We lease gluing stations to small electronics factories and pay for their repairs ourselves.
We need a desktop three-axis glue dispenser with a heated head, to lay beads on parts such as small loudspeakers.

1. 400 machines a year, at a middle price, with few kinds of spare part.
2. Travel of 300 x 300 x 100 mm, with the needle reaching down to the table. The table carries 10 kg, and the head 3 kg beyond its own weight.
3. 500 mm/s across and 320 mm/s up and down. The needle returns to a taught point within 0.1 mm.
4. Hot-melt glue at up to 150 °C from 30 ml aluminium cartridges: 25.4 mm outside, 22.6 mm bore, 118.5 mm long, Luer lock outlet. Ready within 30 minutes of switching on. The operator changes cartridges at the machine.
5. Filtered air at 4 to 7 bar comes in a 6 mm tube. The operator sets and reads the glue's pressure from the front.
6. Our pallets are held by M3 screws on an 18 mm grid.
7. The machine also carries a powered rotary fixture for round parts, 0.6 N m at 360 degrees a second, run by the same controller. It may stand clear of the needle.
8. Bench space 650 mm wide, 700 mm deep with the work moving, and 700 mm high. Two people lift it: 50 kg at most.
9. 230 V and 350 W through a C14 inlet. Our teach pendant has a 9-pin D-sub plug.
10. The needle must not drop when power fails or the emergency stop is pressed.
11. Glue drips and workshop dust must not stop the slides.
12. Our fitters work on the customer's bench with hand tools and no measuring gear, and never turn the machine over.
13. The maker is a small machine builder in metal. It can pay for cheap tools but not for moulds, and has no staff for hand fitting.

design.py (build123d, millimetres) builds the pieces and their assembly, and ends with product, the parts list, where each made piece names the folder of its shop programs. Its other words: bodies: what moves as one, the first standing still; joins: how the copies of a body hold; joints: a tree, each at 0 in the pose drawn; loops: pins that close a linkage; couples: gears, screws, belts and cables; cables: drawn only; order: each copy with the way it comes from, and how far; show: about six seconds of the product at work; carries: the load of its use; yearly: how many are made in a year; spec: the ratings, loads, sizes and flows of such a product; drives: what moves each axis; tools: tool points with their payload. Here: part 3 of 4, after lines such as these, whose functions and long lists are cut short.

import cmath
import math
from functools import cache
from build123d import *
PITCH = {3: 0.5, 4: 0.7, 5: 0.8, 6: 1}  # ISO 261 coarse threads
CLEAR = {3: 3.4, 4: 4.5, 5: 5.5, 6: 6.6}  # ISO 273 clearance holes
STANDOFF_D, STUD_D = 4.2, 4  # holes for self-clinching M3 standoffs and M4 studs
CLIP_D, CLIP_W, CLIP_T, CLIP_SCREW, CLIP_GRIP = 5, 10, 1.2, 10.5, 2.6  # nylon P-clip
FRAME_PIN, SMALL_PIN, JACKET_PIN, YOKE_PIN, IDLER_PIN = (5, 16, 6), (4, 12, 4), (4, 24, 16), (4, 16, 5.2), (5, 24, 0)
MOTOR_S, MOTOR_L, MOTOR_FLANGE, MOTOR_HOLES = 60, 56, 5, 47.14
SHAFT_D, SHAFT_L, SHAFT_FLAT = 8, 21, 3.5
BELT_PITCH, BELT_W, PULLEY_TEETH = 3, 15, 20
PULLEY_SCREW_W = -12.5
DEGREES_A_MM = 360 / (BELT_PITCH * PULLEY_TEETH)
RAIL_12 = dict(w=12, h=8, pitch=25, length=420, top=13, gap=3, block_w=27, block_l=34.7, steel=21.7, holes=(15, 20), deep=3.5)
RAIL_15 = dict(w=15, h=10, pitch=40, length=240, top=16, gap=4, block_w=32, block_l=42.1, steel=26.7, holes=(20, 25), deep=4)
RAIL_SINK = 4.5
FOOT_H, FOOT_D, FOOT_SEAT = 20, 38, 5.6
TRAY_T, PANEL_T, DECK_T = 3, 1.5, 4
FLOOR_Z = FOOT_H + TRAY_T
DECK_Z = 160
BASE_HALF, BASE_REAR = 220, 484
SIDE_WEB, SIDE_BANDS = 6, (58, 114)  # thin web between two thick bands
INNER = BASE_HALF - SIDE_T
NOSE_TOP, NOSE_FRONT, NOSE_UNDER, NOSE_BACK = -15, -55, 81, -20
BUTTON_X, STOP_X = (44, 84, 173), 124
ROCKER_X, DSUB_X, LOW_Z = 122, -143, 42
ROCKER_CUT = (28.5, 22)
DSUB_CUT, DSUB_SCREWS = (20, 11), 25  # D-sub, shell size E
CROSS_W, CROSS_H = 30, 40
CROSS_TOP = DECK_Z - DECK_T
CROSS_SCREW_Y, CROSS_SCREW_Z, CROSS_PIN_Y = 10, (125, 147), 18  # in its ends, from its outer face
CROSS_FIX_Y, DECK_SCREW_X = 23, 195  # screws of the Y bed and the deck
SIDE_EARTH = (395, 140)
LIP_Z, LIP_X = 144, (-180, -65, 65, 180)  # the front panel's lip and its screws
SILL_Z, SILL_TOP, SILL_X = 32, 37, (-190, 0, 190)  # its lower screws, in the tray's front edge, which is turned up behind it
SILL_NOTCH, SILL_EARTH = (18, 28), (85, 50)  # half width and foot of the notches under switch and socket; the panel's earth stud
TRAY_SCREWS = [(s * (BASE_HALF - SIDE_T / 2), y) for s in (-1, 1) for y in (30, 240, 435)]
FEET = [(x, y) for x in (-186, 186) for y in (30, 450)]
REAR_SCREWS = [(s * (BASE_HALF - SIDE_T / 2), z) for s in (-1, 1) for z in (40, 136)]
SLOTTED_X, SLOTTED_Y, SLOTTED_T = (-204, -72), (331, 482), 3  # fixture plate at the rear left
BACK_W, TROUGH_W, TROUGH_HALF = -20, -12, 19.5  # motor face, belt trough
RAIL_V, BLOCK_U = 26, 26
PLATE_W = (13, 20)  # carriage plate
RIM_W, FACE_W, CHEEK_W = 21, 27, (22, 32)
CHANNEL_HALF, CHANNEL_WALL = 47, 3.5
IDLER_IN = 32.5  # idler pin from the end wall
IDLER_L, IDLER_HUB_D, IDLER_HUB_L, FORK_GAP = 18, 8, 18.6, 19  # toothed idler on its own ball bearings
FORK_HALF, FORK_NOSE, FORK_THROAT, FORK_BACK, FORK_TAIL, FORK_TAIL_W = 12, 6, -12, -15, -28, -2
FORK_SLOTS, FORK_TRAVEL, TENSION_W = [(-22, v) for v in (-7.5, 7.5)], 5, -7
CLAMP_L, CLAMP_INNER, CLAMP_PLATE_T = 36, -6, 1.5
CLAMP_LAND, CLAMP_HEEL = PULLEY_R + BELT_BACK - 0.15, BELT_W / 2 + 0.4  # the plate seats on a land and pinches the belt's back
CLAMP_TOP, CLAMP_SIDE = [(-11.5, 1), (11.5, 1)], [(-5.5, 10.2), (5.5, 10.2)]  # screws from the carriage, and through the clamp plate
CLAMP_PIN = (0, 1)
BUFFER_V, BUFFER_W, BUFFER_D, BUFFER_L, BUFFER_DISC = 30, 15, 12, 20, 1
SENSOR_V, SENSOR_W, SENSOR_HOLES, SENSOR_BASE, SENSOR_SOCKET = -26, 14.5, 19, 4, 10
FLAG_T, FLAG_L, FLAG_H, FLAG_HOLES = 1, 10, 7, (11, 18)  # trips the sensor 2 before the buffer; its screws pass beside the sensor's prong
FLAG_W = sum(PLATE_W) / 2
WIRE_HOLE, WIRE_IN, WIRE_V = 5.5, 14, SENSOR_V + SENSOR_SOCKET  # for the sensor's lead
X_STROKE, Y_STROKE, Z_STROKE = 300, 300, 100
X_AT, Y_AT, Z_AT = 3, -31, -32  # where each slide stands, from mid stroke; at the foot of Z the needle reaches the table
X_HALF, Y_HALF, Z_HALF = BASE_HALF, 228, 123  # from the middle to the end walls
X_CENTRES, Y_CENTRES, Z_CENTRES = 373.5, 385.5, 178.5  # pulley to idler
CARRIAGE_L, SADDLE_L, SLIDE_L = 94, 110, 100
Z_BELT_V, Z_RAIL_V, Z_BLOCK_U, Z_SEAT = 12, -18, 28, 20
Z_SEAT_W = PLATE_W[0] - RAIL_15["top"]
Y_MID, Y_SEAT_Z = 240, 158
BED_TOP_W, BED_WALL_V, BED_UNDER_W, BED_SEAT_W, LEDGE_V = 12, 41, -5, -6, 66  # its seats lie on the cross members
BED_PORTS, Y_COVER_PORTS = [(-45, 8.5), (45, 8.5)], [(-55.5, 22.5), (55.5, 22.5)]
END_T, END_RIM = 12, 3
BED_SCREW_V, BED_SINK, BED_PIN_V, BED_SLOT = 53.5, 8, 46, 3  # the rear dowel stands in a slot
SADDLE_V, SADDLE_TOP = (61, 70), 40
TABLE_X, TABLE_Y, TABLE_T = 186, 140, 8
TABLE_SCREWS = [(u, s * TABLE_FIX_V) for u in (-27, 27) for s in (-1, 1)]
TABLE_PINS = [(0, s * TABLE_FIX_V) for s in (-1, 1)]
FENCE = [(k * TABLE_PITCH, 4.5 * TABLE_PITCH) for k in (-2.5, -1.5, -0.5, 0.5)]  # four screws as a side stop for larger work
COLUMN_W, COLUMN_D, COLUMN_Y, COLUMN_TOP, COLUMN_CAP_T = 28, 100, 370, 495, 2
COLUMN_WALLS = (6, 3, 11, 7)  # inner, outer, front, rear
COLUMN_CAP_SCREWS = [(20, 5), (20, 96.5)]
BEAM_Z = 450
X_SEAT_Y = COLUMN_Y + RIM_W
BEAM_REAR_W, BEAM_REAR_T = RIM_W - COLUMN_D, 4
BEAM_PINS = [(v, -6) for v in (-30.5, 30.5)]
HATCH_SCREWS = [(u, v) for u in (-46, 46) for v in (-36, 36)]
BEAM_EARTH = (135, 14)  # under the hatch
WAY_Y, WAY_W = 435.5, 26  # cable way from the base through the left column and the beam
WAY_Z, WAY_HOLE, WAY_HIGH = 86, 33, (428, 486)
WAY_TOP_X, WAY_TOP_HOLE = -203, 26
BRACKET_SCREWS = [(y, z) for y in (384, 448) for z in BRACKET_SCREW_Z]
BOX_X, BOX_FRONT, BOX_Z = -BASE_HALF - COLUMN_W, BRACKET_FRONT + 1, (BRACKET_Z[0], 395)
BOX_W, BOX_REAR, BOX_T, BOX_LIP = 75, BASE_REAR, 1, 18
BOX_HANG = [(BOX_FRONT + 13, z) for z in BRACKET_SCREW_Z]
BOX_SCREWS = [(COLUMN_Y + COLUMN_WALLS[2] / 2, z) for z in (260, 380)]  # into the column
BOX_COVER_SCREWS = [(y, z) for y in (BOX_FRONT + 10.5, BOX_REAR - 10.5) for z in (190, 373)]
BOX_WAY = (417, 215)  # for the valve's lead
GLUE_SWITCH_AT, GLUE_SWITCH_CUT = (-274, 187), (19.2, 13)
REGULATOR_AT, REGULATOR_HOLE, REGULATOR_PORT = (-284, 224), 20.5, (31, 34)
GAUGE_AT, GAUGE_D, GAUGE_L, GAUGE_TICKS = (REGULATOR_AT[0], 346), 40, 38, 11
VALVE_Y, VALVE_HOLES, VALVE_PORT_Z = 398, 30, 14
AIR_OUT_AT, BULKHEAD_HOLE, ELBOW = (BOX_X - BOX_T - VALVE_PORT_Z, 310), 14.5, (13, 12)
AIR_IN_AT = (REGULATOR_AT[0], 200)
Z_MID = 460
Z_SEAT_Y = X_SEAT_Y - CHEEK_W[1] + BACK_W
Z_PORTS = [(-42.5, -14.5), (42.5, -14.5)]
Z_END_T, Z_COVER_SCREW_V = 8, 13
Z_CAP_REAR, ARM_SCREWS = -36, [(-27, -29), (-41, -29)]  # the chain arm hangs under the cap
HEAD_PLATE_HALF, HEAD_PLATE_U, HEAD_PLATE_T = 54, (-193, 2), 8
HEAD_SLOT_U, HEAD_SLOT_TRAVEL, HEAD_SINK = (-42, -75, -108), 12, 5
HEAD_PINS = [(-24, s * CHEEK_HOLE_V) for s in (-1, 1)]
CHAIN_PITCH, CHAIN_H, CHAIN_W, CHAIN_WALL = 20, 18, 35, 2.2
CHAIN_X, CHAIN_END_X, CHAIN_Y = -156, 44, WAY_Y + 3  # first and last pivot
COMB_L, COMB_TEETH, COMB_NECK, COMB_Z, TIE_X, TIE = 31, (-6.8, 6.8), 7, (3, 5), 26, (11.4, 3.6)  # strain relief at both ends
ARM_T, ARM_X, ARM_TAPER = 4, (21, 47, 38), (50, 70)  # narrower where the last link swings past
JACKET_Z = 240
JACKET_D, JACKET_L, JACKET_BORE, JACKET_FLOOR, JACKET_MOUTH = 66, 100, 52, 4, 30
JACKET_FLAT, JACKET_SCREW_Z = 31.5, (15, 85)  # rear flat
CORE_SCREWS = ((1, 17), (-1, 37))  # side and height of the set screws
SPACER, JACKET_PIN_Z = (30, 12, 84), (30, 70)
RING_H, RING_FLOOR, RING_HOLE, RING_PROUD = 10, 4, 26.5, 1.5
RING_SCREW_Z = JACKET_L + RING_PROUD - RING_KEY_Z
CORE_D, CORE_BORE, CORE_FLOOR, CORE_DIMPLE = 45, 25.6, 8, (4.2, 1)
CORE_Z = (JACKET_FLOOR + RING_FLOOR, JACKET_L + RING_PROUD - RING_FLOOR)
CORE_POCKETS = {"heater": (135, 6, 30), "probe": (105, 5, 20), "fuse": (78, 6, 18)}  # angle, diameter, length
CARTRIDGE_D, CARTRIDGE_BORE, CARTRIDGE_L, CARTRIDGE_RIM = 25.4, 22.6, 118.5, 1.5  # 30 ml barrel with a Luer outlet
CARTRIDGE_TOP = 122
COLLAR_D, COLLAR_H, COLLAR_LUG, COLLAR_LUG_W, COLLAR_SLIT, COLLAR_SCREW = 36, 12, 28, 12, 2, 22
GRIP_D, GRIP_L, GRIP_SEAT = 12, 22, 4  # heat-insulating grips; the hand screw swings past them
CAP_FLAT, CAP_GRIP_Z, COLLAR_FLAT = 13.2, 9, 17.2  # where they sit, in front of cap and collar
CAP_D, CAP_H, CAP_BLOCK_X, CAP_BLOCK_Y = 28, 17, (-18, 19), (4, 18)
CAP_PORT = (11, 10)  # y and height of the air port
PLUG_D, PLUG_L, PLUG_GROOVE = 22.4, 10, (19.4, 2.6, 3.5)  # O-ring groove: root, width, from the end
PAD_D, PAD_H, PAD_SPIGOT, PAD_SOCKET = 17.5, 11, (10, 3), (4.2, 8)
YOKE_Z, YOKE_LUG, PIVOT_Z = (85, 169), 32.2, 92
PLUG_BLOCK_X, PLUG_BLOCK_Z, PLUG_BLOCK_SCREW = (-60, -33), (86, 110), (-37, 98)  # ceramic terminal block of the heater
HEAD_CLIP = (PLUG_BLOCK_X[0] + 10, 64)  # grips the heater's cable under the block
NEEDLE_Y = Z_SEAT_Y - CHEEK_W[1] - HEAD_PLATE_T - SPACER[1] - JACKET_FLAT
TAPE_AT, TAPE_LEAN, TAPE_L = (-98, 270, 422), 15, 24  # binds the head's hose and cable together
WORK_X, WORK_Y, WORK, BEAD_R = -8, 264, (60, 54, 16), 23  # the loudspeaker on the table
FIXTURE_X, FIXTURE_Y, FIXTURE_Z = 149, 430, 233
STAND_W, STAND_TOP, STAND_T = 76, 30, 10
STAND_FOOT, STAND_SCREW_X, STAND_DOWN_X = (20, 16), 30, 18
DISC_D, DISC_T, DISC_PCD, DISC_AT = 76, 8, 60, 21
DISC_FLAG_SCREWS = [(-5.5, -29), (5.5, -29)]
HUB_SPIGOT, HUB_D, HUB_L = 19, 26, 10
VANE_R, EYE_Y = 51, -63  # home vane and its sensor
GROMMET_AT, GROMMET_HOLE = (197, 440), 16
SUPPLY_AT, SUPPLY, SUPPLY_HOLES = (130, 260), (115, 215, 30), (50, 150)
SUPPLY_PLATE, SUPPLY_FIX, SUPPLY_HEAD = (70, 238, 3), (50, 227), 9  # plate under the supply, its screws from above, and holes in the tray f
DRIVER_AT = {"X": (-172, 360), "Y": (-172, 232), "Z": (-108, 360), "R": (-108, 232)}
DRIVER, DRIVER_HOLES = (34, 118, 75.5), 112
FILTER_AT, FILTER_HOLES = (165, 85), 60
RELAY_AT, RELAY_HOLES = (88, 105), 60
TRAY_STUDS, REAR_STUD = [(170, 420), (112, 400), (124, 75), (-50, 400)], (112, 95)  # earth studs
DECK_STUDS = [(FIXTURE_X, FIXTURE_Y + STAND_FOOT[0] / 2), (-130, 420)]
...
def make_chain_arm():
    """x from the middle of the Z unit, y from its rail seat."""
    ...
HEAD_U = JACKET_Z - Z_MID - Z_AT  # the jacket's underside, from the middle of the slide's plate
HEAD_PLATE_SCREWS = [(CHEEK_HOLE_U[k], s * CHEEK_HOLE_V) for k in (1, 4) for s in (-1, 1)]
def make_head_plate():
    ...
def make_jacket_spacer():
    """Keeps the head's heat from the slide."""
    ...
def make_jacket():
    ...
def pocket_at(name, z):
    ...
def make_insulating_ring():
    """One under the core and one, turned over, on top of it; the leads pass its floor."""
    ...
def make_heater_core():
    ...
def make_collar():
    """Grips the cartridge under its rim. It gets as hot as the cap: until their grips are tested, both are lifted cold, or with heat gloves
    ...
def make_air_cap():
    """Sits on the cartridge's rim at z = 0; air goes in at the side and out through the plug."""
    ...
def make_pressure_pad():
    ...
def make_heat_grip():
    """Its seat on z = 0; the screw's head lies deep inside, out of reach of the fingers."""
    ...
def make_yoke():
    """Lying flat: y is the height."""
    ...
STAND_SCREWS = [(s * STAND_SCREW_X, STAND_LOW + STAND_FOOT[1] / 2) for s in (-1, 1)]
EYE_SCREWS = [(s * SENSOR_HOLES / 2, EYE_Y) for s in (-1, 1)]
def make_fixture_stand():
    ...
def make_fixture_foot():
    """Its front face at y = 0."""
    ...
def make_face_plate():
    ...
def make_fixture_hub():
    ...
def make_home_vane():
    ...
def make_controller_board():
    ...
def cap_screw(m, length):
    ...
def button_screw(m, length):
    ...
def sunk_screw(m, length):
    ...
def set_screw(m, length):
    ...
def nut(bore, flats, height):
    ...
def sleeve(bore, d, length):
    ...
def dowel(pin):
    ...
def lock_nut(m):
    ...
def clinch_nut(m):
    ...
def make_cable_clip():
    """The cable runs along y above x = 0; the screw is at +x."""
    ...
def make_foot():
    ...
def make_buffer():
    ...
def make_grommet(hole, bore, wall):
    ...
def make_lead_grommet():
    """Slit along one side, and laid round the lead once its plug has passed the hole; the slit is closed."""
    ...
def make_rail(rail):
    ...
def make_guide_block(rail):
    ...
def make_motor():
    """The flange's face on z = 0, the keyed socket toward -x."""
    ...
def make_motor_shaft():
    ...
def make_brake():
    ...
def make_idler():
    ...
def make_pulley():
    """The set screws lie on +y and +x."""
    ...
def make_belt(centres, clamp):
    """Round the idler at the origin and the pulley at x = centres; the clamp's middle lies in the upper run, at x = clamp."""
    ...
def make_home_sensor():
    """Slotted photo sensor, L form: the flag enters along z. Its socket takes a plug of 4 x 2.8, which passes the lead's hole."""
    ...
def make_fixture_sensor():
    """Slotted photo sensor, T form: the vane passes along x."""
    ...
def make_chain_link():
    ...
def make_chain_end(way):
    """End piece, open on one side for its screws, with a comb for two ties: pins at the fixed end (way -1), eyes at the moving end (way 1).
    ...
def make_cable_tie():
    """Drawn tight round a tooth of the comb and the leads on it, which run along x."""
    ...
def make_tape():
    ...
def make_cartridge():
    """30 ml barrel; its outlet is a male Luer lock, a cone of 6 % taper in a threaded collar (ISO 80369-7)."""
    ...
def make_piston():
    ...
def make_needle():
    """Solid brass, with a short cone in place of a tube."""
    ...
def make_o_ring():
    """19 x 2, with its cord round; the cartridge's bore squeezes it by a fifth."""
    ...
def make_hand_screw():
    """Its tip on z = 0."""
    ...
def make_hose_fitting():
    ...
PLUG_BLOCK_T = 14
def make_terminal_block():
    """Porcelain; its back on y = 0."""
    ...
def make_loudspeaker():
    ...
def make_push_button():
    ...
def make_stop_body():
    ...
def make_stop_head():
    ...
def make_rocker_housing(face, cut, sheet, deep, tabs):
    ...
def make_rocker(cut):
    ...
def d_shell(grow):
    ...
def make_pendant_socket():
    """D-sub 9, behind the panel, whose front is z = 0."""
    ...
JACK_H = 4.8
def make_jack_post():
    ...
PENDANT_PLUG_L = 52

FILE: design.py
def make_pendant_plug():
    with BuildPart() as plug:
        with BuildSketch(Plane.XZ) as hood:
            Polygon(*mirrored([(17, JACK_H), (17, 22), (9, 26), (7, 38)]), align=None)
            fillet(hood.vertices().group_by(Axis.Y)[1:3][0], 3)
        extrude(amount=7.5, both=True)
        extrude(Pos(0, 0, 0.5) * d_shell(0.6), amount=JACK_H - 0.5)
        extrude(d_shell(0.1), amount=JACK_H, mode=Mode.SUBTRACT)
        for k in range(4):  # ribbed strain relief
            rod((0, 0, 39 + 3.5 * k), PZ, 11 - k * 0.6, 2.5)
        rod((0, 0, 38), PZ, 8, PENDANT_PLUG_L - 38)
        for s in (-1, 1):  # thumb screws
            rod((s * DSUB_SCREWS / 2, 0, 20), PZ, 6.5, 22)
            rod((s * DSUB_SCREWS / 2, 0, JACK_H), NZ, 3, 3.2)
    return plug.part


def make_supply():
    """Terminals toward -y."""
    w, length, h = SUPPLY
    with BuildPart() as supply:
        block((-w / 2, w / 2), (17 - length / 2, length / 2), (0, h))
        Box(w, length, 1.5, align=STANDING)
        block((-43.5, 43.5), (2 - length / 2, 17 - length / 2), (0, 17))
        with Locations((0, 9.5 - length / 2, 0)):
            with GridLocations(9.5, 0, 10, 1):
                Box(1.5, 15, 25, align=STANDING)
        with Locations((0, -25, h)):
            with GridLocations(8, 0, 12, 1):
                Box(4, 90, 2, mode=Mode.SUBTRACT)
        drilled([(0, length / 2 - 38, h)], PZ, 60, 1)
        drilled([(*p, 0) for p in grid(*SUPPLY_HOLES)], NZ, 4, 4)
    return supply.part


def make_driver():
    """Stands on its narrow side, terminals on top."""
    w, length, h = DRIVER
    with BuildPart() as driver:
        Box(w, length, 3, align=STANDING)
        Box(w, length - 14, h - 10, align=STANDING)
        with Locations(*[(w / 2, 0, z) for z in range(12, 60, 8)]):  # cooling fins
            Box(16, length, 5, mode=Mode.SUBTRACT)
        for y in ((-46, -14), (14, 46)):
            block((-12, 0), y, (h - 10, h))
        drilled([(0, s * DRIVER_HOLES / 2, 3) for s in (-1, 1)], PZ, CLEAR[3], 3)
    return driver.part


def flanged_unit(size, holes, tabs=()):
    """A can on a foot plate with two ears, and blade terminals on top."""
    with BuildPart() as unit:
        with BuildSketch():
            RectangleRounded(*size[:2], 3)
        extrude(amount=size[2])
        with BuildSketch():
            SlotOverall(holes + 10, 12, rotation=90)
        extrude(amount=3)
        drilled([(0, s * holes / 2, 3) for s in (-1, 1)], PZ, CLEAR[3], 3)
        for x, y in tabs:
            block((x - 3.15, x + 3.15), (y - 0.4, y + 0.4), (size[2], size[2] + TAB_H))
    return unit.part


FILTER, RELAY, VALVE = (45, 50, 30), (36, 50, 45), (66, 20, 28)
TAB_H, FILTER_TABS, RELAY_TABS = 8, grid(20, 36), [*grid(18, 16, (0, 10)), (-9, -18), (9, -18)]


def make_valve():
    """3/2 valve with its push-in fittings and coil: inlet at +x, outlet at -x."""
    with BuildPart() as valve:
        add(flanged_unit(VALVE, VALVE_HOLES))
        block((-11, 11), (-10, 10), (VALVE[2], VALVE[2] + 30))
        for s in (-1, 1):
            rod((s * VALVE[0] / 2, 0, VALVE_PORT_Z), (s, 0, 0), 12, 14)
        drilled([(VALVE[0] / 2 + 14, 0, VALVE_PORT_Z)], PX, 4, VALVE[0] + 28)
    return valve.part


def make_inlet():
    with BuildPart() as inlet:
        with BuildSketch():
            RectangleRounded(31, 36, 3)
            SlotOverall(50, 12)
        extrude(amount=3)
        with BuildSketch():
            RectangleRounded(INLET_CUT[0] - 0.4, INLET_CUT[1] - 0.4, 2)
        extrude(amount=-24)
        block((-12, 12), (-3, 13), (-14, 3), Mode.SUBTRACT)
        block((-12, 12), (-14, -6), (2, 3), Mode.SUBTRACT)  # fuse drawer
        with Locations((-7, 3, -32), (0, 7, -32), (7, 3, -32)):
            Box(2, 4, 31, align=STANDING)
        with Locations(*[(s * INLET_SCREWS / 2, 0, 3) for s in (-1, 1)]):
            CounterSinkHole(CLEAR[3] / 2, 3.4, counter_sink_angle=90)
    return inlet.part


def make_fan():
    with BuildPart() as fan:
        with BuildSketch():
            RectangleRounded(FAN_S, FAN_S, 4)
            Circle(28.5, mode=Mode.SUBTRACT)
            with Locations(*grid(FAN_HOLES, FAN_HOLES)):
                Circle(2.15, mode=Mode.SUBTRACT)
        extrude(amount=25)
        rod((0, 0, 0), PZ, 31, 23)
        with PolarLocations(22, 3, start_angle=90):
            Box(15, 3, 3, align=STANDING)
        with PolarLocations(21, 7):
            with Locations(Location((0, 0, 14), (35, 0, 0))):
                Box(12.5, 1.2, 16)
    return fan.part


def make_regulator():
    """Its neck passes the panel at z = 0; the knob is outside, the gauge's port behind."""
    reach, deep = REGULATOR_PORT
    with BuildPart() as regulator:
        block((-17, 17), (-17, 17), (-45, 0))
        turned([(0, 0), (10, 0), (10, 9), (9, 9), (9, 24), (7.5, 25.5), (0, 25.5)])
        for s in (-1, 1):
            rod((s * 17, 0, -deep), (s, 0, 0), 12, reach - 17)
        rod((0, 0, -45), NZ, 12, 14)
        drilled([(reach, 0, -deep)], PX, 4, 2 * reach)
        drilled([(0, 0, -59)], NZ, 4, 59 - deep)
    return regulator.part


def make_gauge():
    """Its bezel seats on z = 0; the push-in port is behind. The pointer stands at zero."""
    r = GAUGE_D / 2
    with BuildPart() as case:
        turned([(0, -0.2), (1.75, -0.2), (1.75, -2), (0.75, -2), (0.75, -3), (r - 2, -3), (r - 2, 2), (r - 1, 2), (r - 1, 3), (r - 2, 3), (r - 2, 4), (r + 0.5, 4), (r + 1.5, 2.5), (r + 1.5, 0), (r, 0),
                (r, -10), (r - 1, -10), (r - 1, -24), (6, -24), (6, -GAUGE_L), (2, -GAUGE_L), (2, -24), (0, -24)])
        with BuildSketch(Plane.XY.offset(-1)):
            Polygon((-1, -4), (1, -4), (0.25, 14), (-0.25, 14), align=None, rotation=135)
        extrude(amount=0.5)
    return case.part


def make_gauge_dial():
    """A tick for each bar, over three quarters of a turn."""
    with BuildPart() as dial:
        Cylinder(GAUGE_D / 2 - 2, 1, align=HANGING)
        Hole(1)
        with PolarLocations(GAUGE_D / 2 - 5.5, GAUGE_TICKS, start_angle=-45, angular_range=270, endpoint=True):
            Box(4, 0.7, 0.3, align=HANGING, mode=Mode.SUBTRACT)
    return dial.part


def make_bulkhead():
    """Push-in bulkhead union for 6 mm tube; its collar seats on z = 0."""
    with BuildPart() as union:
        add(nut(4, 17, 4))
        turned([(2, -16), (7, -16), (7, 0), (6, 0), (6, 10), (2, 10)])
    return union.part


def make_outlet_elbow():
    """The same, with its outer port turned toward +y."""
    out, reach = ELBOW
    with BuildPart() as elbow:
        add(make_bulkhead())
        rod((0, 0, 10), PZ, 12, out - 4)
        rod((0, 0, out), PY, 11, reach - 2)
        rod((0, reach - 2, out), PY, 13, 2)
        drilled([(0, 0, -16)], NZ, 4, 16 + out + 2)
        drilled([(0, reach, out)], PY, 4, reach)
    return elbow.part


def make_earth_tag():
    with BuildPart() as tag:
        add(sleeve(4.3, 8, 0.8))
        block((-1.5, 1.5), (3, 8), (0, 0.8))
        rod((0, 7, 2.2), PY, 4.4, 10)
    return tag.part


# ---------------------------------------------------------------- places
def frame(origin, x_dir, z_dir):
    return Plane(origin=origin, x_dir=x_dir, z_dir=z_dir).location


def pressed_in(pin):
    """Where a dowel's inner end lies."""
    _, length, proud = pin
    return Pos(0, 0, proud - length)


class Slide:
    """One belt-driven axis: where its parts lie, as drawn."""

    def __init__(self, name, number, on, moves, origin, u, w, half, centres, at, length, stroke, belt_v=0, home=-1):
        self.name, self.number, self.on, self.moves = name, number, on, moves
        self.u, self.w, self.v = Vector(u), Vector(w), Vector(w).cross(Vector(u))
        self.half, self.centres, self.at, self.stroke, self.belt_v, self.home = half, centres, at, stroke, belt_v, home
        self.frame = frame(origin, u, w)
        self.carriage = self.frame * Pos(at, 0, 0)
        self.clamp = self.carriage * Pos(0, belt_v, 0)
        self.idler = self.frame * Pos(IDLER_IN - half, belt_v, 0)
        self.motor = self.idler * Pos(centres, 0, BACK_W)
        self.gripped = at + half - IDLER_IN
        self.case = self.motor * Rot(0, 0, 180 * (home > 0))
        self.rotor = self.motor * Rot(0, 0, -((self.gripped + BELT_PITCH / 2 - centres) % BELT_PITCH) * DEGREES_A_MM)
        self.wheel = self.idler * Rot(0, 0, -((self.gripped + BELT_PITCH / 2) % BELT_PITCH) * DEGREES_A_MM)
        self.pulley = self.rotor * Pos(0, 0, -BACK_W)
        self.sensor = self.frame * frame((home * half, SENSOR_V, SENSOR_W), (0, -home, 0), (-home, 0, 0))
        self.flag = self.carriage * frame((home * length / 2, SENSOR_V, FLAG_W), (0, 0, -home), (home, 0, 0))
        self.clamp_plate = self.clamp * frame((0, CLAMP_LAND, 0), NX, PY)


X = Slide("X", 1, "frame", "carriage", (0, X_SEAT_Y, BEAM_Z), PX, NY, X_HALF, X_CENTRES, X_AT, CARRIAGE_L, X_STROKE)
Y = Slide("Y", 2, "frame", "table", (0, Y_MID, Y_SEAT_Z), NY, PZ, Y_HALF, Y_CENTRES, Y_AT, SADDLE_L, Y_STROKE)
Z = Slide("Z", 3, "carriage", "head", (X_AT, Z_SEAT_Y, Z_MID), PZ, NY, Z_HALF, Z_CENTRES, Z_AT, SLIDE_L, Z_STROKE, Z_BELT_V, 1)
SLIDES = (X, Y, Z)
TABLE_PLACE = Y.carriage * Pos(0, 0, SADDLE_TOP)
TABLE_Z = Y_SEAT_Z + SADDLE_TOP + TABLE_T
HEAD_PLATE = Z.carriage * Pos(0, 0, CHEEK_W[1])
HEAD = Pos(X_AT, NEEDLE_Y, JACKET_Z)
CAP = HEAD * Pos(0, 0, CARTRIDGE_TOP)
COLLAR = CAP * Pos(0, 0, -CARTRIDGE_RIM - COLLAR_H)
GRIPS = [CAP * seat((0, -CAP_FLAT, CAP_GRIP_Z), NY), COLLAR * seat((0, -COLLAR_FLAT, COLLAR_H / 2), NY)]
STAND = frame((FIXTURE_X, FIXTURE_Y, FIXTURE_Z), PX, NY)
DISC = STAND * Pos(0, 0, DISC_AT)
REAR = frame((0, BASE_REAR + PANEL_T, 0), PX, NY)
REAR_OUT = BASE_REAR + PANEL_T
ROCKER = frame((ROCKER_X, NOSE_BACK, LOW_Z), PX, NY)
DSUB = frame((DSUB_X, NOSE_BACK, LOW_Z), PX, NY)
INLET = frame((INLET_AT[0], REAR_OUT, INLET_AT[1]), NX, PY)
FAN = frame((FAN_AT[0], BASE_REAR, FAN_AT[1]), PX, NY)
BOX_INSIDE = BOX_X - BOX_T
GLUE_SWITCH, GAUGE, AIR_OUT = (frame((x, BOX_FRONT, z), PX, NY) for x, z in (GLUE_SWITCH_AT, GAUGE_AT, AIR_OUT_AT))
AIR_IN = seat((AIR_IN_AT[0], BOX_REAR, AIR_IN_AT[1]), PY)
REGULATOR = frame((REGULATOR_AT[0], BOX_FRONT + BOX_T, REGULATOR_AT[1]), PZ, NY)
GLUE_VALVE = frame((BOX_INSIDE, VALVE_Y, AIR_OUT_AT[1]), PY, NX)
LINKS = [Pos(x, CHAIN_Y, z) * Rot(0, -heading, 0) for x, z, heading in CHAIN]
TAPE = Pos(TAPE_AT) * Rot(0, TAPE_LEAN, 0)
COLUMN_CAPS = [Pos(BASE_HALF, COLUMN_Y, COLUMN_TOP), Pos(-BASE_HALF, COLUMN_Y, COLUMN_TOP + COLUMN_CAP_T) * Rot(0, 180, 0)]
FIXTURE_MOTOR = STAND * Rot(0, 0, 180)
SCREW_TIP = CARTRIDGE_TOP + CAP_H + PAD_H - PAD_SOCKET[1]
HEAD_PLATE_Y = SPACER[1] + JACKET_FLAT  # its front, from the needle
EARTH_STUDS = [*[(Pos(*p, FLOOR_Z), TRAY_T, "Tray-1") for p in TRAY_STUDS], (frame((SILL_EARTH[0], NOSE_BACK + PANEL_T, SILL_EARTH[1]), NZ, PY), PANEL_T, "Front panel-1"),
               (frame((REAR_STUD[0], BASE_REAR, REAR_STUD[1]), NX, NY), PANEL_T, "Rear panel-1"),
               *[(frame((*p, CROSS_TOP), PX, NZ), DECK_T, deck) for p, deck in zip(DECK_STUDS, ("Right deck-1", "Left deck-1"))]]  # place, sheet and piece of each stud
EARTH_SCREWS = [*[frame((s * INNER, *SIDE_EARTH), NZ, (-s, 0, 0)) for s in (-1, 1)], X.frame * frame((*BEAM_EARTH, BACK_W), NY, NZ)]  # side members and beam
EARTHS = [place for place, *_ in EARTH_STUDS] + EARTH_SCREWS
CLIPS = [*[Pos(MAINS_X, y, FLOOR_Z) * Rot(0, 0, 180) for y in MAINS_CLIP_Y], HEAD * frame((HEAD_CLIP[0], HEAD_PLATE_Y, HEAD_CLIP[1]), PX, NY)]

if __name__ == "__main__":
    m3x6, m3x8, m3x10, m3x16, m3x20 = (cap_screw(3, n) for n in (6, 8, 10, 16, 20))
    m4x8, m4x12, m4x16, m4x20, m4x25 = (cap_screw(4, n) for n in (8, 12, 16, 20, 25))
    m5x12, m5x16, m6x16 = cap_screw(5, 12), cap_screw(5, 16), cap_screw(6, 16)
    b3x6, b3x8, b3x12 = (button_screw(3, n) for n in (6, 8, 12))
    b4x8, b4x10, b4x12 = (button_screw(4, n) for n in (8, 10, 12))
    frame_pin, small_pin = dowel(FRAME_PIN), dowel(SMALL_PIN)
    cross_member, end_block, column_cap, ring = make_cross_member(), make_y_end_block(), make_column_cap(), make_insulating_ring()
    fork, idler, clamp, clamp_plate, flag = make_idler_fork(), make_idler(), make_belt_clamp(), make_clamp_plate(), make_home_flag()

    rail_12, block_12, block_15 = make_rail(RAIL_12), make_guide_block(RAIL_12), make_guide_block(RAIL_15)
    motor, shaft, pulley, sensor, buffer = make_motor(), make_motor_shaft(), make_pulley(), make_home_sensor(), make_buffer()
    foot, driver, button, jack_post = make_foot(), make_driver(), make_push_button(), make_jack_post()
    earth_tag, clip, lead_grommet, grommet = make_earth_tag(), make_cable_clip(), make_lead_grommet(), make_grommet(GROMMET_HOLE, 11, DECK_T)
    link, cable_tie, heat_grip = make_chain_link(), make_cable_tie(), make_heat_grip()
    assembly = Compound(children=[
        Pos(0, 0, CROSS_TOP) * make_left_deck(),  # Left deck-1
        Pos(0, 0, CROSS_TOP) * make_right_deck(),  # Right deck-1
        Pos(0, 0, CROSS_TOP) * cross_member,  # Cross member-1
        Pos(0, BASE_REAR, CROSS_TOP) * Rot(0, 0, 180) * cross_member,  # Cross member-2
        *[Pos(s * DECK_SCREW_X, y, DECK_Z) * sunk_screw(4, 12) for s in (-1, 1) for y in FIX_Y],  # Deck screw
        Pos(-BASE_HALF, 0, 0) * make_left_side(),  # Left side member-1
        Pos(BASE_HALF, 0, 0) * make_right_side(),  # Right side member-1
        *[seat((s * (BASE_HALF - 6.5), y, z), (s, 0, 0)) * m6x16 for s in (-1, 1) for y in CROSS_Y for z in CROSS_SCREW_Z],  # Frame screw
        *[seat((s * INNER, *p), (-s, 0, 0)) * pressed_in(FRAME_PIN) * frame_pin for s in (-1, 1) for p in CROSS_PINS],  # Cross member dowel
        *[seat((s * BASE_HALF, *p), (s, 0, 0)) * pressed_in(FRAME_PIN) * frame_pin for s in (-1, 1) for p in COLUMN_PINS],  # Column dowel
        Pos(0, 0, DECK_Z) * make_slotted_plate(),  # Slotted plate-1
        *[Pos(*p, DECK_Z + SLOTTED_T) * button_screw(6, 12) for p in SLOTTED_SCREWS],  # Slotted plate screw
        *[seat((*p, CROSS_TOP), NZ) * clinch_nut(6) for p in SLOTTED_SCREWS],  # Deck nut
        Pos(*GROMMET_AT, CROSS_TOP) * grommet,  # Grommet-1
        seat((-BASE_HALF, WAY_Y, WAY_Z), PX) * make_grommet(WAY_HOLE, 28, SIDE_WEB),  # Loom grommet-1

        Pos(0, 0, 0) * make_front_panel(),  # Front panel-1
        *[seat((x, -PANEL_T, LIP_Z), NY) * clinch_nut(4) for x in LIP_X],  # Clinch nut
        *[seat((x, NOSE_BACK, SILL_Z), NY) * button_screw(4, 6) for x in SILL_X],  # Sill screw
        *[seat((x, CROSS_W, LIP_Z), PY) * cap_screw(4, 35) for x in LIP_X],  # Lip screw
        *[frame(on_slope(x), PX, SLOPE) * button for x in BUTTON_X],  # Push button
        *[frame(on_slope(x), PX, SLOPE) * Pos(0, 0, -PANEL_T - 3) * nut(19, 22, 3) for x in BUTTON_X],  # Push button nut
        frame(on_slope(STOP_X), PX, SLOPE) * make_stop_body(),  # Emergency stop-1
        frame(on_slope(STOP_X), PX, SLOPE) * make_stop_head(),  # Emergency stop head-1
        frame(on_slope(STOP_X), PX, SLOPE) * Pos(0, 0, -PANEL_T - 4) * nut(16, 19, 4),  # Emergency stop nut-1
        ROCKER * make_rocker_housing((31, 25), ROCKER_CUT, PANEL_T, 17, grid(10, 11, (5, 0))),  # Mains switch-1
        ROCKER * make_rocker(ROCKER_CUT),  # Mains switch rocker-1
        DSUB * make_pendant_socket(),  # Pendant socket-1
        *[DSUB * Pos(s * DSUB_SCREWS / 2, 0, 0) * jack_post for s in (-1, 1)],  # Jack post
        DSUB * make_pendant_plug(),  # Pendant plug-1

        Pos(0, 0, 0) * make_tray(),  # Tray-1
        *[seat((*p, FOOT_H), NZ) * b4x10 for p in TRAY_SCREWS],  # Tray screw
        *[Pos(*p, FOOT_H) * foot for p in FEET],  # Foot
        *[seat((*p, FOOT_H - FOOT_SEAT), NZ) * cap_screw(6, 20) for p in FEET],  # Foot screw
        *[Pos(*p, FLOOR_Z) * lock_nut(6) for p in FEET],  # Foot nut
        Pos(*SUPPLY_AT, FLOOR_Z) * make_supply_plate(),  # Supply plate-1
        Pos(*SUPPLY_AT, FLOOR_Z + SUPPLY_PLATE[2]) * make_supply(),  # Power supply-1
        *[seat((*p, FLOOR_Z), NZ) * button_screw(4, 6) for p in SUPPLY_SCREWS],  # Supply screw
        *[Pos(*p, FLOOR_Z + SUPPLY_PLATE[2]) * button_screw(4, 6) for p in SUPPLY_PLATE_SCREWS],  # Supply plate screw
        *[Pos(*p, FLOOR_Z) * driver for p in DRIVER_AT.values()],  # Stepper driver
        Pos(*FILTER_AT, FLOOR_Z) * flanged_unit(FILTER, FILTER_HOLES, FILTER_TABS),  # Mains filter-1
        Pos(*RELAY_AT, FLOOR_Z) * flanged_unit(RELAY, RELAY_HOLES, RELAY_TABS),  # Stop relay-1
        *[Pos(*p, FLOOR_Z + 3) * m3x6 for p in DRIVER_SCREWS + UNIT_SCREWS],  # Unit screw
        *[Pos(*p, FOOT_H) * sleeve(3, STANDOFF_D, TRAY_T + BOARD_LIFT) for p in BOARD_SCREWS],  # Standoff
        Pos(*BOARD_AT, FLOOR_Z + BOARD_LIFT) * make_controller_board(),  # Controller board-1
        *[Pos(*p, FLOOR_Z + BOARD_LIFT + BOARD[2]) * b3x6 for p in BOARD_SCREWS],  # Board screw
        *[place * Pos(0, 0, -sheet) * sleeve(0, STUD_D, 10) for place, sheet, _ in EARTH_STUDS],  # Earth stud
        *[place * sleeve(4.3, 8, 0.5) for place in EARTHS],  # Toothed lock washer
        *[place * Pos(0, 0, 0.5) * earth_tag for place in EARTHS],  # Earth tag
        *[place * Pos(0, 0, 1.3) * nut(4, 7, 3.2) for place, *_ in EARTH_STUDS],  # Earth nut
        *[place * Pos(0, 0, 1.3) * m4x8 for place in EARTH_SCREWS],  # Earth screw
        *[place * clip for place in CLIPS],  # Cable clip
        *[place * Pos(CLIP_SCREW, 0, CLIP_GRIP) * button_screw(4, 6) for place in CLIPS[:2]],  # Mains clip screw
        CLIPS[2] * Pos(CLIP_SCREW, 0, CLIP_GRIP) * b4x10,  # Head clip screw-1
        REAR * make_rear_panel(),  # Rear panel-1
        *[seat((x, REAR_OUT, z), PY) * b4x10 for x, z in REAR_SCREWS],  # Rear panel screw
        INLET * make_inlet(),  # Mains inlet-1
        *[INLET * Pos(s * INLET_SCREWS / 2, 0, 3) * sunk_screw(3, 10) for s in (-1, 1)],  # Inlet screw
        *[INLET * seat((s * INLET_SCREWS / 2, 0, -PANEL_T), NZ) * lock_nut(3) for s in (-1, 1)],  # Inlet nut
        FAN * make_fan(),  # Fan-1
        *[seat((x, REAR_OUT, z), PY) * button_screw(4, 35) for x, z in grid(FAN_HOLES, FAN_HOLES, FAN_AT)],  # Fan screw
        *[FAN * Pos(*p, 25) * lock_nut(4) for p in grid(FAN_HOLES, FAN_HOLES)],  # Fan nut

        frame((BOX_X, 0, 0), NZ, PX) * make_control_box(),  # Control box-1
        frame((BOX_X, 0, 0), PY, PX) * make_control_box_cover(),  # Control box cover-1
        *[seat((BOX_INSIDE, *p), NX) * clinch_nut(4) for p in BOX_HANG],  # Box nut
        *[seat((BOX_X - BOX_W + 2 * BOX_T, *p), PX) * clinch_nut(4) for p in BOX_COVER_SCREWS],  # Box nut
        *[seat((BOX_X + PANEL_T, *p), PX) * b4x8 for p in BOX_HANG],  # Box screw
        *[seat((BOX_INSIDE, *p), NX) * b4x8 for p in BOX_SCREWS],  # Box screw
        *[seat((BOX_X - BOX_W, *p), NX) * b4x8 for p in BOX_COVER_SCREWS],  # Box cover screw
        seat((BOX_X + COLUMN_WALLS[1], *BOX_WAY), NX) * grommet,  # Grommet-2
        GLUE_SWITCH * make_rocker_housing((21, 15), GLUE_SWITCH_CUT, BOX_T, 11, [(x, 0) for x in (-5, 0, 5)]),  # Glue switch-1
        GLUE_SWITCH * make_rocker(GLUE_SWITCH_CUT),  # Glue switch rocker-1
        REGULATOR * make_regulator(),  # Air regulator-1
        REGULATOR * Pos(0, 0, BOX_T) * nut(20, 24, 5),  # Regulator nut-1
        GAUGE * make_gauge(),  # Pressure gauge-1
        GAUGE * Pos(0, 0, -2) * make_gauge_dial(),  # Gauge dial-1
        GAUGE * Pos(0, 0, 2) * sleeve(0, GAUGE_D - 2, 1),  # Gauge window-1
        GAUGE * Pos(0, 0, -BOX_T - 4) * nut(GAUGE_D, 46, 4),  # Gauge nut-1
        GLUE_VALVE * make_valve(),  # Glue valve-1
        *[seat((BOX_X, *p), NX) * sleeve(0, 3, 10) for p in VALVE_STUDS],  # Valve stud
        *[seat((BOX_INSIDE - 3, *p), NX) * lock_nut(3) for p in VALVE_STUDS],  # Valve nut
        AIR_IN * make_bulkhead(),  # Air bulkhead-1
        AIR_OUT * make_outlet_elbow(),  # Outlet elbow-1
        *[place * Pos(0, 0, -BOX_T - 4) * nut(14, 17, 4) for place in (AIR_IN, AIR_OUT)],  # Bulkhead nut

        Pos(-BASE_HALF, COLUMN_Y, 0) * make_left_column(),  # Left column-1
        Pos(BASE_HALF, COLUMN_Y, 0) * make_right_column(),  # Right column-1
        *[seat((s * (BASE_HALF + COLUMN_WALLS[0]), COLUMN_Y + y, z), (s, 0, 0)) * m6x16 for s in (-1, 1) for _, y, z in COLUMN_BOLTS + BEAM_BOLTS],  # Column screw
        *[place * column_cap for place in COLUMN_CAPS],  # Column cap
        *[Pos(s * (BASE_HALF + x), COLUMN_Y + y, COLUMN_TOP + COLUMN_CAP_T) * b3x8 for s in (1, -1) for x, y in COLUMN_CAP_SCREWS],  # Column cap screw
        frame((-BASE_HALF, 0, 0), NZ, PX) * make_controller_bracket(),  # Controller bracket-1
        *[seat((PANEL_T - BASE_HALF, y, z), PX) * b3x6 for y, z in BRACKET_SCREWS],  # Bracket screw
        X.frame * make_beam(),  # Beam-1
        *[X.frame * seat((s * X_HALF, *p), (s, 0, 0)) * pressed_in(FRAME_PIN) * frame_pin for s in (-1, 1) for p in BEAM_PINS],  # Beam dowel
        Pos(WAY_TOP_X, WAY_Y, BEAM_Z + WALL_V) * make_grommet(WAY_TOP_HOLE, 22, CHANNEL_WALL),  # Beam grommet-1
        X.frame * Pos(HATCH_U, 0, BEAM_REAR_W - COLUMN_CAP_T) * make_motor_hatch(),  # Motor hatch-1
        *[X.frame * seat((HATCH_U + u, v, BEAM_REAR_W - COLUMN_CAP_T), NZ) * b3x8 for u, v in HATCH_SCREWS],  # Hatch screw
        X.frame * make_x_cover(),  # X cover-1
        *[X.frame * Pos(*p, FACE_W) * b4x12 for p in X_COVER_SCREWS],  # X cover screw
        X.carriage * make_x_carriage(),  # X carriage-1
        *[X.carriage * Pos(*p, CHEEK_W[1]) * pressed_in(FRAME_PIN) * frame_pin for p in CARRIAGE_PINS],  # Carriage dowel

        Y.frame * make_y_bed(),  # Y bed-1
        *[Y.frame * Pos(*p, BED_TOP_W - BED_SINK) * m4x20 for p in BED_SCREWS],  # Bed screw
        *[Y.frame * Pos(*p, BED_SEAT_W) * pressed_in(FRAME_PIN) * frame_pin for p in BED_PINS],  # Bed dowel
        *[Y.frame * Rot(0, 0, a) * Pos(-Y_HALF, 0, 0) * end_block for a in (0, 180)],  # Y end block
        *[Y.frame * seat((s * (Y_HALF + END_T - 4.5), v, w), (s, 0, 0)) * m4x16 for s in (-1, 1) for v, w in BED_PORTS],  # End block screw
        Y.frame * make_y_cover(),  # Y cover-1
        *[Y.frame * seat((s * (Y_HALF + END_T), v, w), (s, 0, 0)) * button_screw(3, 10) for s in (-1, 1) for v, w in Y_COVER_PORTS],  # Y cover screw
        Y.carriage * make_saddle(),  # Saddle-1
        TABLE_PLACE * make_table(),  # Table-1
        *[TABLE_PLACE * Pos(*p, TABLE_T - 4.5) * m4x12 for p in TABLE_SCREWS],  # Table screw
        *[TABLE_PLACE * Pos(*p, 0) * pressed_in(SMALL_PIN) * small_pin for p in TABLE_PINS],  # Table dowel
        *[TABLE_PLACE * Pos(*p, TABLE_T) * m3x6 for p in FENCE],  # Fence screw
        Pos(WORK_X, WORK_Y, TABLE_Z) * make_loudspeaker(),  # Loudspeaker-1

        Z.frame * make_z_housing(),  # Z housing-1
        *[Z.frame * Pos(*p, TROUGH_W) * m5x16 for p in Z_FIX],  # Z housing screw
        Z.frame * Pos(Z_HALF, 0, 0) * make_z_cap(),  # Z cap-1
        Z.frame * Pos(-Z_HALF, 0, 0) * make_z_foot(),  # Z foot-1
        *[Z.frame * seat((s * (Z_HALF + Z_END_T - 4.5), v, w), (s, 0, 0)) * m4x12 for s in (1, -1) for v, w in Z_PORTS],  # Z end screw
        Z.frame * make_z_cover(),  # Z cover-1
        *[Z.frame * Pos(*p, FACE_W) * b3x12 for p in Z_COVER_SCREWS],  # Z cover screw
        Z.carriage * make_z_slide(),  # Z slide-1
        *[HEAD_PLATE * Pos(*p, 0) * pressed_in(SMALL_PIN) * small_pin for p in HEAD_PINS],  # Head dowel
        Pos(X_AT, Z_SEAT_Y, Z_MID + Z_HALF - ARM_T) * make_chain_arm(),  # Chain arm-1
        *[Z.frame * seat((Z_HALF + Z_END_T - 4.5, v, w), PX) * m4x8 for v, w in ARM_SCREWS],  # Chain arm screw
        LINKS[0] * make_chain_end(-1),  # Chain fixed end-1
        *[place * link for place in LINKS[:-1]],  # Chain link
        LINKS[-1] * make_chain_end(1),  # Chain moving end-1
        *[Pos(*p, z - CHAIN_H / 2 + 2) * b3x6 for places, z in ((CHAIN_FIX, CHAIN_Z), (ARM_FIX, CHAIN_TOP)) for p in places],  # Chain screw
        *[Pos(x - TIE_X, CHAIN_Y + y, z) * cable_tie for x, z in ((CHAIN_X, CHAIN_Z), (CHAIN_END_X, CHAIN_TOP)) for y in COMB_TEETH],  # Cable tie
        TAPE * make_tape(),  # Tape-1

        *[a.frame * Pos(0, v, 0) * rail_12 for a in (X, Y) for v in (-RAIL_V, RAIL_V)],  # Rail
        *[a.carriage * Pos(u, v, 0) * block_12 for a in (X, Y) for u, v in twin_blocks()],  # Guide block
        Z.frame * Pos(0, Z_RAIL_V, Z_SEAT_W) * make_rail(RAIL_15),  # Z rail-1
        *[Z.carriage * Pos(u, Z_RAIL_V, Z_SEAT_W) * block_15 for u in (-Z_BLOCK_U, Z_BLOCK_U)],  # Z guide block
        *[a.frame * Pos(u, v, RAIL_12["h"] - RAIL_SINK) * m3x10 for a in (X, Y) for v in (-RAIL_V, RAIL_V) for u in rail_holes(RAIL_12)],  # Rail screw
        *[Z.frame * Pos(u, Z_RAIL_V, Z_SEAT_W + RAIL_15["h"] - RAIL_SINK) * m3x10 for u in rail_holes(RAIL_15)],  # Rail screw
        *[a.carriage * Pos(*p, PLATE_W[1] - PLATE_SINK) * m3x6 for a in SLIDES for p in (Z_BLOCK_SCREWS if a is Z else TWIN_BLOCK_SCREWS)],  # Block screw
        *[place * motor for place in (X.case, Y.case, FIXTURE_MOTOR)],  # Stepper motor
        *[place * shaft for place in (X.rotor, Y.rotor, STAND)],  # Motor shaft
        Z.case * make_motor(),  # Z stepper motor-1
        Z.rotor * make_motor_shaft(),  # Z motor shaft-1
        Z.motor * Pos(0, 0, -MOTOR_L) * make_brake(),  # Z brake-1
        *[place * seat((*p, -MOTOR_FLANGE), NZ) * m4x12 for place in (X.motor, Y.motor, Z.motor, STAND) for p in grid(MOTOR_HOLES, MOTOR_HOLES)],  # Motor screw
        *[a.pulley * pulley for a in SLIDES],  # Pulley
        *[a.pulley * seat(Vector(way) * (r + 4) + (0, 0, PULLEY_SCREW_W), way) * set_screw(3, 4) for a in SLIDES for way, r in ((PY, SHAFT_FLAT), (PX, SHAFT_D / 2))],  # Pulley set screw
        X.idler * make_belt(X.centres, X.gripped),  # X belt-1
        Y.idler * make_belt(Y.centres, Y.gripped),  # Y belt-1
        Z.idler * make_belt(Z.centres, Z.gripped),  # Z belt-1
        *[a.idler * fork for a in SLIDES],  # Idler fork
        *[a.wheel * idler for a in SLIDES],  # Idler
        *[a.idler * Pos(0, 0, -IDLER_HUB_L / 2) * sleeve(IDLER_PIN[0], IDLER_HUB_D, IDLER_HUB_L) for a in SLIDES],  # Idler hub
        *[a.idler * Pos(0, 0, -TROUGH_W) * pressed_in(IDLER_PIN) * dowel(IDLER_PIN) for a in SLIDES],  # Idler pin
        *[a.idler * Pos(u, v, FORK_TAIL_W) * m3x16 for a in SLIDES for u, v in FORK_SLOTS],  # Fork screw
        *[a.idler * seat((-IDLER_IN - wall, 0, TENSION_W), NX) * m4x20 for a, wall in ((X, COLUMN_WALLS[0]), (Z, Z_END_T))],  # Tension screw
        seat((0, BASE_REAR - 4.5, Y_SEAT_Z + TENSION_W), PY) * m4x25,  # Y tension screw-1
        *[a.clamp * clamp for a in SLIDES],  # Belt clamp
        *[a.clamp * Pos(*CLAMP_PIN, PLATE_W[0]) * pressed_in(SMALL_PIN) * small_pin for a in SLIDES],  # Clamp dowel
        *[a.clamp_plate * clamp_plate for a in SLIDES],  # Clamp plate
        *[a.clamp_plate * Pos(*p, CLAMP_PLATE_T) * m3x8 for a in SLIDES for p in CLAMP_SIDE],  # Clamp plate screw
        *[a.clamp * Pos(*p, PLATE_W[1] - PLATE_SINK) * m3x10 for a in SLIDES for p in CLAMP_TOP],  # Clamp screw
        *[a.flag * flag for a in SLIDES],  # Home flag
        *[a.flag * Pos(0, v, FLAG_T) * m3x6 for a in SLIDES for v in FLAG_HOLES],  # Flag screw
        *[a.sensor * sensor for a in SLIDES],  # Home sensor
        *[a.sensor * Pos(s * SENSOR_HOLES / 2, 0, SENSOR_BASE) * m3x10 for a in SLIDES for s in (-1, 1)],  # Sensor screw
        *[a.frame * Pos(*(Z_WIRE if a is Z else (WIRE_IN - a.half, WIRE_V)), BACK_W) * lead_grommet for a in SLIDES],  # Lead grommet
        *[a.frame * seat((s * a.half, -s * BUFFER_V if a is Y else BUFFER_V, BUFFER_W), (-s, 0, 0)) * buffer for a in SLIDES for s in (-1, 1)],  # Buffer

        HEAD_PLATE * make_head_plate(),  # Head plate-1
        *[HEAD_PLATE * Pos(*p, HEAD_PLATE_T - HEAD_SINK) * m5x12 for p in HEAD_PLATE_SCREWS],  # Head plate screw with thread lock
        HEAD_PLATE * Pos(HEAD_U + JACKET_L / 2, 0, HEAD_PLATE_T) * make_jacket_spacer(),  # Jacket spacer-1
        *[HEAD_PLATE * seat((HEAD_U + z, 0, 0), NZ) * button_screw(4, 25) for z in JACKET_SCREW_Z],  # Jacket screw
        *[HEAD_PLATE * Pos(HEAD_U + z, 0, HEAD_PLATE_T) * pressed_in(JACKET_PIN) * dowel(JACKET_PIN) for z in JACKET_PIN_Z],  # Jacket dowel
        HEAD * make_jacket(),  # Jacket-1
        HEAD * Pos(0, 0, JACKET_FLOOR) * ring,  # Insulating ring-1
        HEAD * Pos(0, 0, JACKET_L + RING_PROUD) * Rot(180, 0, 0) * ring,  # Insulating ring-2
        HEAD * seat((0, JACKET_FLAT - 0.2, RING_SCREW_Z), PY) * set_screw(3, 8),  # Ring set screw-1
        HEAD * Pos(0, 0, CORE_Z[0]) * make_heater_core(),  # Heater core-1
        *[HEAD * seat((s * (CORE_D / 2 - CORE_DIMPLE[1] + 10), 0, z), (s, 0, 0)) * set_screw(4, 10) for s, z in CORE_SCREWS],  # Core set screw
        HEAD * Pos(pocket_at("heater", CORE_Z[1] - CORE_POCKETS["heater"][2] - 0.3)) * sleeve(0, *CORE_POCKETS["heater"][1:]),  # Heater-1
        HEAD * Pos(pocket_at("probe", CORE_Z[1] - CORE_POCKETS["probe"][2] - 0.3)) * sleeve(0, *CORE_POCKETS["probe"][1:]),  # Temperature probe-1
        HEAD * Pos(pocket_at("fuse", CORE_Z[1] - CORE_POCKETS["fuse"][2] - 0.3)) * sleeve(0, *CORE_POCKETS["fuse"][1:]),  # Thermal fuse-1
        HEAD * Pos(0, HEAD_PLATE_Y, 0) * make_terminal_block(),  # Heater terminal block-1
        HEAD * seat((PLUG_BLOCK_SCREW[0], HEAD_PLATE_Y - PLUG_BLOCK_T, PLUG_BLOCK_SCREW[1]), NY) * m3x20,  # Terminal block screw-1
        HEAD * make_cartridge(),  # Cartridge-1
        HEAD * Pos(0, 0, CARTRIDGE_TOP - 40) * make_piston(),  # Cartridge piston-1
        HEAD * make_needle(),  # Needle-1
        COLLAR * make_collar(),  # Collar-1
        *[place * heat_grip for place in GRIPS],  # Heat grip
        *[place * Pos(0, 0, GRIP_SEAT) * m3x8 for place in GRIPS],  # Grip screw
        COLLAR * seat((COLLAR_SCREW, -COLLAR_LUG_W / 2, COLLAR_H / 2), NY) * cap_screw(3, 12),  # Collar screw-1
        CAP * make_air_cap(),  # Air cap-1
        CAP * Pos(0, 0, PLUG_GROOVE[2] + PLUG_GROOVE[1] / 2 - PLUG_L) * make_o_ring(),  # Cap O-ring-1
        CAP * seat((CAP_BLOCK_X[0], *CAP_PORT), NX) * make_hose_fitting(),  # Hose fitting-1
        CAP * seat((0, CAP_BLOCK_Y[1], CAP_PORT[1]), PY) * set_screw(3, 3),  # Airway plug-1
        CAP * Pos(0, 0, CAP_H) * make_pressure_pad(),  # Pressure pad-1
        HEAD * Rot(90, 0, 0) * make_yoke(),  # Yoke-1
        *[HEAD * seat((s * YOKE_LUG, 0, PIVOT_Z), (-s, 0, 0)) * pressed_in(YOKE_PIN) * dowel(YOKE_PIN) for s in (-1, 1)],  # Yoke pin
        HEAD * Pos(0, 0, SCREW_TIP) * make_hand_screw(),  # Hand screw-1

        STAND * make_fixture_stand(),  # Fixture stand-1
        Pos(FIXTURE_X, FIXTURE_Y, DECK_Z) * make_fixture_foot(),  # Fixture foot-1
        *[Pos(*p, DECK_Z + STAND_FOOT[1] - 8) * m4x12 for p in STAND_DOWN],  # Fixture foot screw

        *[STAND * Pos(*p, STAND_T - 4.5) * m4x12 for p in STAND_SCREWS],  # Fixture stand screw
        STAND * Pos(0, EYE_Y, STAND_T) * make_fixture_sensor(),  # Fixture home sensor-1
        *[STAND * Pos(*p, STAND_T + SENSOR_BASE) * m3x10 for p in EYE_SCREWS],  # Sensor screw
        DISC * make_face_plate(),  # Face plate-1
        DISC * make_fixture_hub(),  # Fixture hub-1
        DISC * seat((0, SHAFT_FLAT + 8, -HUB_L / 2), PY) * set_screw(4, 8),  # Hub set screw-1
        DISC * Pos(0, 0, -FLAG_T) * make_home_vane(),  # Home vane-1
        *[DISC * seat((*p, -FLAG_T), NZ) * b3x6 for p in DISC_FLAG_SCREWS],  # Vane screw
    ])


# ---------------------------------------------------------------- product
def copies(name, first, last=None):
    """Copies first to last; with one number, the first so many."""
    return [f"{name}-{k}" for k in (range(first, last + 1) if last else range(1, first + 1))]


def share(name, a, count=1):
    """The copies of a piece that belong to slide a."""
    return copies(name, (a.number - 1) * count + 1, a.number * count)


def made(name, material, finish):
    return {name: {"folder": name.lower().replace(" ", "_"), "material": material, "finish": finish}}


def bought(what, material, finish, grams, threads=(), **more):
    return {"bought": what, "material": material, "finish": finish, "grams": grams, **({"threads": list(threads)} if threads else {}), **more}


def thread(male, d, start, end, pitch=None):
    return {"male": male, "d": d, "pitch": pitch or PITCH[d], "from": list(start), "to": list(end)}


def block_threads(rail):
    return [thread(False, 3, (*p, rail["top"]), (*p, rail["top"] - rail["deep"])) for p in grid(*rail["holes"])]


def where(place, point=(0, 0, 0)):
    return [round(c, 3) for c in (place * Pos(point)).position]


def put(names, way=None, travel=30, **more):
    return {"put": [names] if isinstance(names, str) else names, **({"from": list(way), "travel": travel} if way is not None else {}), **more}


def group(name, steps, way, travel):
    return [{"group": name, "steps": steps}, put("@" + name, way, travel)]


PROFILE, PLATE, SHEET = "aluminium 6063-T6", "aluminium 6061-T6", "steel DC01"
SATIN, GREY, WHITE, PURPLE = "#d8d8d2 anodised", "#a9aeb2 anodised", "#f4f4ee paint", "#6f5c8e anodised"
MOTOR = "60 mm hybrid stepper motor 1.2 N m, 2.8 A, NEMA 23 face, D shaft 8 for 190 N radial, with socket"
BRAKE_MOTOR = "60 mm stepper motor 1.2 N m, 2.8 A, NEMA 23 face, D shaft 8 for 190 N radial, with 24 V power-off brake 1 N m"
IDLER = "toothed idler pulley HTD 3M, 20 teeth, 15 mm belt, bore 5, with two sealed ball bearings"
GUIDE_12 = "profile rail and carriage miniature 12, standard, 420 long, 2.84 kN"
GUIDE_15 = "profile rail and carriage miniature 15, standard, 240 long, 4.61 kN"
STOP = "latching mushroom emergency stop, 30 mm head, 16 mm neck, 2 NC 3 A"
SWITCH = "red illuminated mains rocker switch, double pole, 250 V 16 A, snap-in"
GLUE_ROCKER = "red illuminated rocker switch 21 x 15, single pole, 24 V lamp, snap-in"
MANOMETER = "panel pressure gauge 40 mm, 0 to 10 bar, 6 mm push-in port"
DRAG_CHAIN = "cable chain 14 x 26 inside, pitch 20, R 38, with end pieces and strain relief combs"
CARTRIDGE = "hot-melt glue cartridge 30 ml, aluminium, with piston"
STANDARD = {
    "ISO4762 M3x6": ["Unit screw", "Fence screw", "Block screw", "Flag screw"], "ISO4762 M3x8": ["Clamp plate screw", "Grip screw"], "ISO4762 M3x10": ["Rail screw", "Clamp screw", "Sensor screw"],
    "ISO4762 M3x12": ["Collar screw"], "ISO4762 M3x16": ["Fork screw"], "ISO4762 M3x20": ["Terminal block screw"], "ISO4762 M4x8": ["Chain arm screw", "Earth screw"],
    "ISO4762 M4x12": ["Table screw", "Z end screw", "Motor screw", "Fixture foot screw", "Fixture stand screw"], "ISO4762 M4x16": ["End block screw"], "ISO4762 M4x20": ["Tension screw", "Bed screw"],
    "ISO4762 M4x25": ["Y tension screw"], "ISO4762 M4x35": ["Lip screw"], "ISO4762 M5x12": ["Head plate screw with thread lock"], "ISO4762 M5x16": ["Z housing screw"],
    "ISO4762 M6x16": ["Frame screw", "Column screw"], "ISO4762 M6x20": ["Foot screw"], "ISO10642 M3x10": ["Inlet screw"], "ISO10642 M4x12": ["Deck screw"],
    "ISO7380 M3x6": ["Board screw", "Bracket screw", "Chain screw", "Vane screw"], "ISO7380 M3x8": ["Column cap screw", "Hatch screw"], "ISO7380 M3x10": ["Y cover screw"], "ISO7380 M3x12": ["Z cover screw"],
    "ISO7380 M4x6": ["Supply screw", "Supply plate screw", "Sill screw", "Mains clip screw"], "ISO7380 M4x8": ["Box screw", "Box cover screw"], "ISO7380 M4x10": ["Tray screw", "Rear panel screw", "Head clip screw"],
    "ISO7380 M4x12": ["X cover screw"], "ISO7380 M4x25": ["Jacket screw"], "ISO7380 M4x35": ["Fan screw"], "ISO7380 M6x12": ["Slotted plate screw"],
    "ISO4026 M3x3": ["Airway plug"], "ISO4026 M3x4": ["Pulley set screw"], "ISO4026 M3x8": ["Ring set screw"], "ISO4026 M4x8": ["Hub set screw"],
    "ISO4032 M4": ["Earth nut"], "ISO10511 M3": ["Inlet nut", "Valve nut"], "ISO10511 M4": ["Fan nut"], "ISO7040 M6": ["Foot nut"],
    "CLINCH M4": ["Clinch nut", "Box nut"], "CLINCH M6": ["Deck nut"], "STUD M3x10": ["Valve stud"], "STUD M4x10": ["Earth stud"], "STANDOFF M3x10": ["Standoff"],
    "ISO2338 4x12": ["Table dowel", "Head dowel", "Clamp dowel"], "ISO2338 4x16": ["Yoke pin"], "ISO2338 4x24": ["Jacket dowel"],
    "ISO2338 5x16": ["Cross member dowel", "Column dowel", "Bed dowel", "Beam dowel", "Carriage dowel"]}
BRIGHT = ("End block screw", "Head plate screw with thread lock", "Deck screw", "Fence screw", "Column screw", "Frame screw", "Z end screw", "Chain arm screw")

pieces = {
    **made("Left deck", "mild steel S235", "#8e9394 paint"), **made("Right deck", "mild steel S235", "#8e9394 paint"), **made("Control box", SHEET, "black paint"), **made("Control box cover", SHEET, "#cfd0b8 paint"),
    **made("Cross member", PLATE, "aluminium"), **made("Left side member", PROFILE, GREY), **made("Right side member", PROFILE, GREY),
    **made("Slotted plate", "stainless steel 304", "#6b7d96 polished steel"), **made("Front panel", SHEET, WHITE), **made("Tray", SHEET, "#9a9e9c paint"), **made("Rear panel", SHEET, WHITE),
    **made("Left column", PROFILE, SATIN), **made("Right column", PROFILE, SATIN), **made("Column cap", "aluminium 5052-H32", SATIN), **made("Supply plate", "aluminium 5052-H32", "aluminium"), **made("Controller bracket", SHEET, "#cfd0b8 paint"),
    **made("Beam", PROFILE, SATIN), **made("Motor hatch", "aluminium 5052-H32", SATIN), **made("X cover", PROFILE, "#ecece6 anodised"), **made("X carriage", PROFILE, SATIN),
    **made("Y bed", PROFILE, SATIN), **made("Y end block", PLATE, SATIN), **made("Y cover", PROFILE, GREY), **made("Saddle", PROFILE, SATIN), **made("Table", PLATE, "#b8bcbc anodised"),
    **made("Z housing", PROFILE, SATIN), **made("Z cap", PLATE, SATIN), **made("Z foot", PLATE, SATIN), **made("Z cover", PROFILE, "#ecece6 anodised"), **made("Z slide", PROFILE, SATIN),
    **made("Chain arm", "mild steel S235", "zinc steel"), **made("Idler fork", PLATE, "aluminium"), **made("Belt clamp", PLATE, "aluminium"),
    **made("Clamp plate", SHEET, "zinc steel"), **made("Home flag", SHEET, "zinc steel"), **made("Head plate", PLATE, "#c4c4bc anodised"), **made("Jacket spacer", "phenolic laminate", "#4a3524 plastic"),
    **made("Jacket", PLATE, PURPLE), **made("Insulating ring", "PTFE", "white plastic"), **made("Heater core", PLATE, "aluminium"), **made("Collar", PLATE, PURPLE), **made("Air cap", PLATE, PURPLE),
    **made("Pressure pad", "stainless steel 303", "stainless steel"), **made("Yoke", PLATE, PURPLE), **made("Heat grip", "phenolic laminate", "#4a3524 plastic"), **made("Fixture stand", PLATE, SATIN), **made("Fixture foot", PLATE, SATIN),
    **made("Face plate", PLATE, SATIN), **made("Fixture hub", "stainless steel 303", "stainless steel"), **made("Home vane", SHEET, "zinc steel"), **made("Controller board", "FR4", "green plastic"),
    **{name: {"bought": size, **({"finish": "zinc steel"} if size.startswith("ISO7380") or name in BRIGHT else {})} for size, names in STANDARD.items() for name in names},
    "Core set screw": {"bought": "ISO4026 M4x10", "material": "stainless steel 304", "finish": "stainless steel"},  # passes a third of the heat that plain steel would
    "Cap O-ring": {"bought": "ORING 19x2", "material": "FKM rubber"},
    "Rail": bought(GUIDE_12, "bearing steel", "ground steel", 273),
    "Guide block": bought(GUIDE_12, "bearing steel", "ground steel", 34, block_threads(RAIL_12)),
    "Z rail": bought(GUIDE_15, "bearing steel", "ground steel", 254),
    "Z guide block": bought(GUIDE_15, "bearing steel", "ground steel", 59, block_threads(RAIL_15)),
    "Stepper motor": bought(MOTOR, "laminated steel", "black paint", 770),
    "Motor shaft": bought(MOTOR, "stainless steel 303", "ground steel", 27),
    "Z stepper motor": bought(BRAKE_MOTOR, "laminated steel", "black paint", 770),
    "Z motor shaft": bought(BRAKE_MOTOR, "stainless steel 303", "ground steel", 27),
    "Z brake": bought(BRAKE_MOTOR, "mild steel S235", "zinc steel", 330),
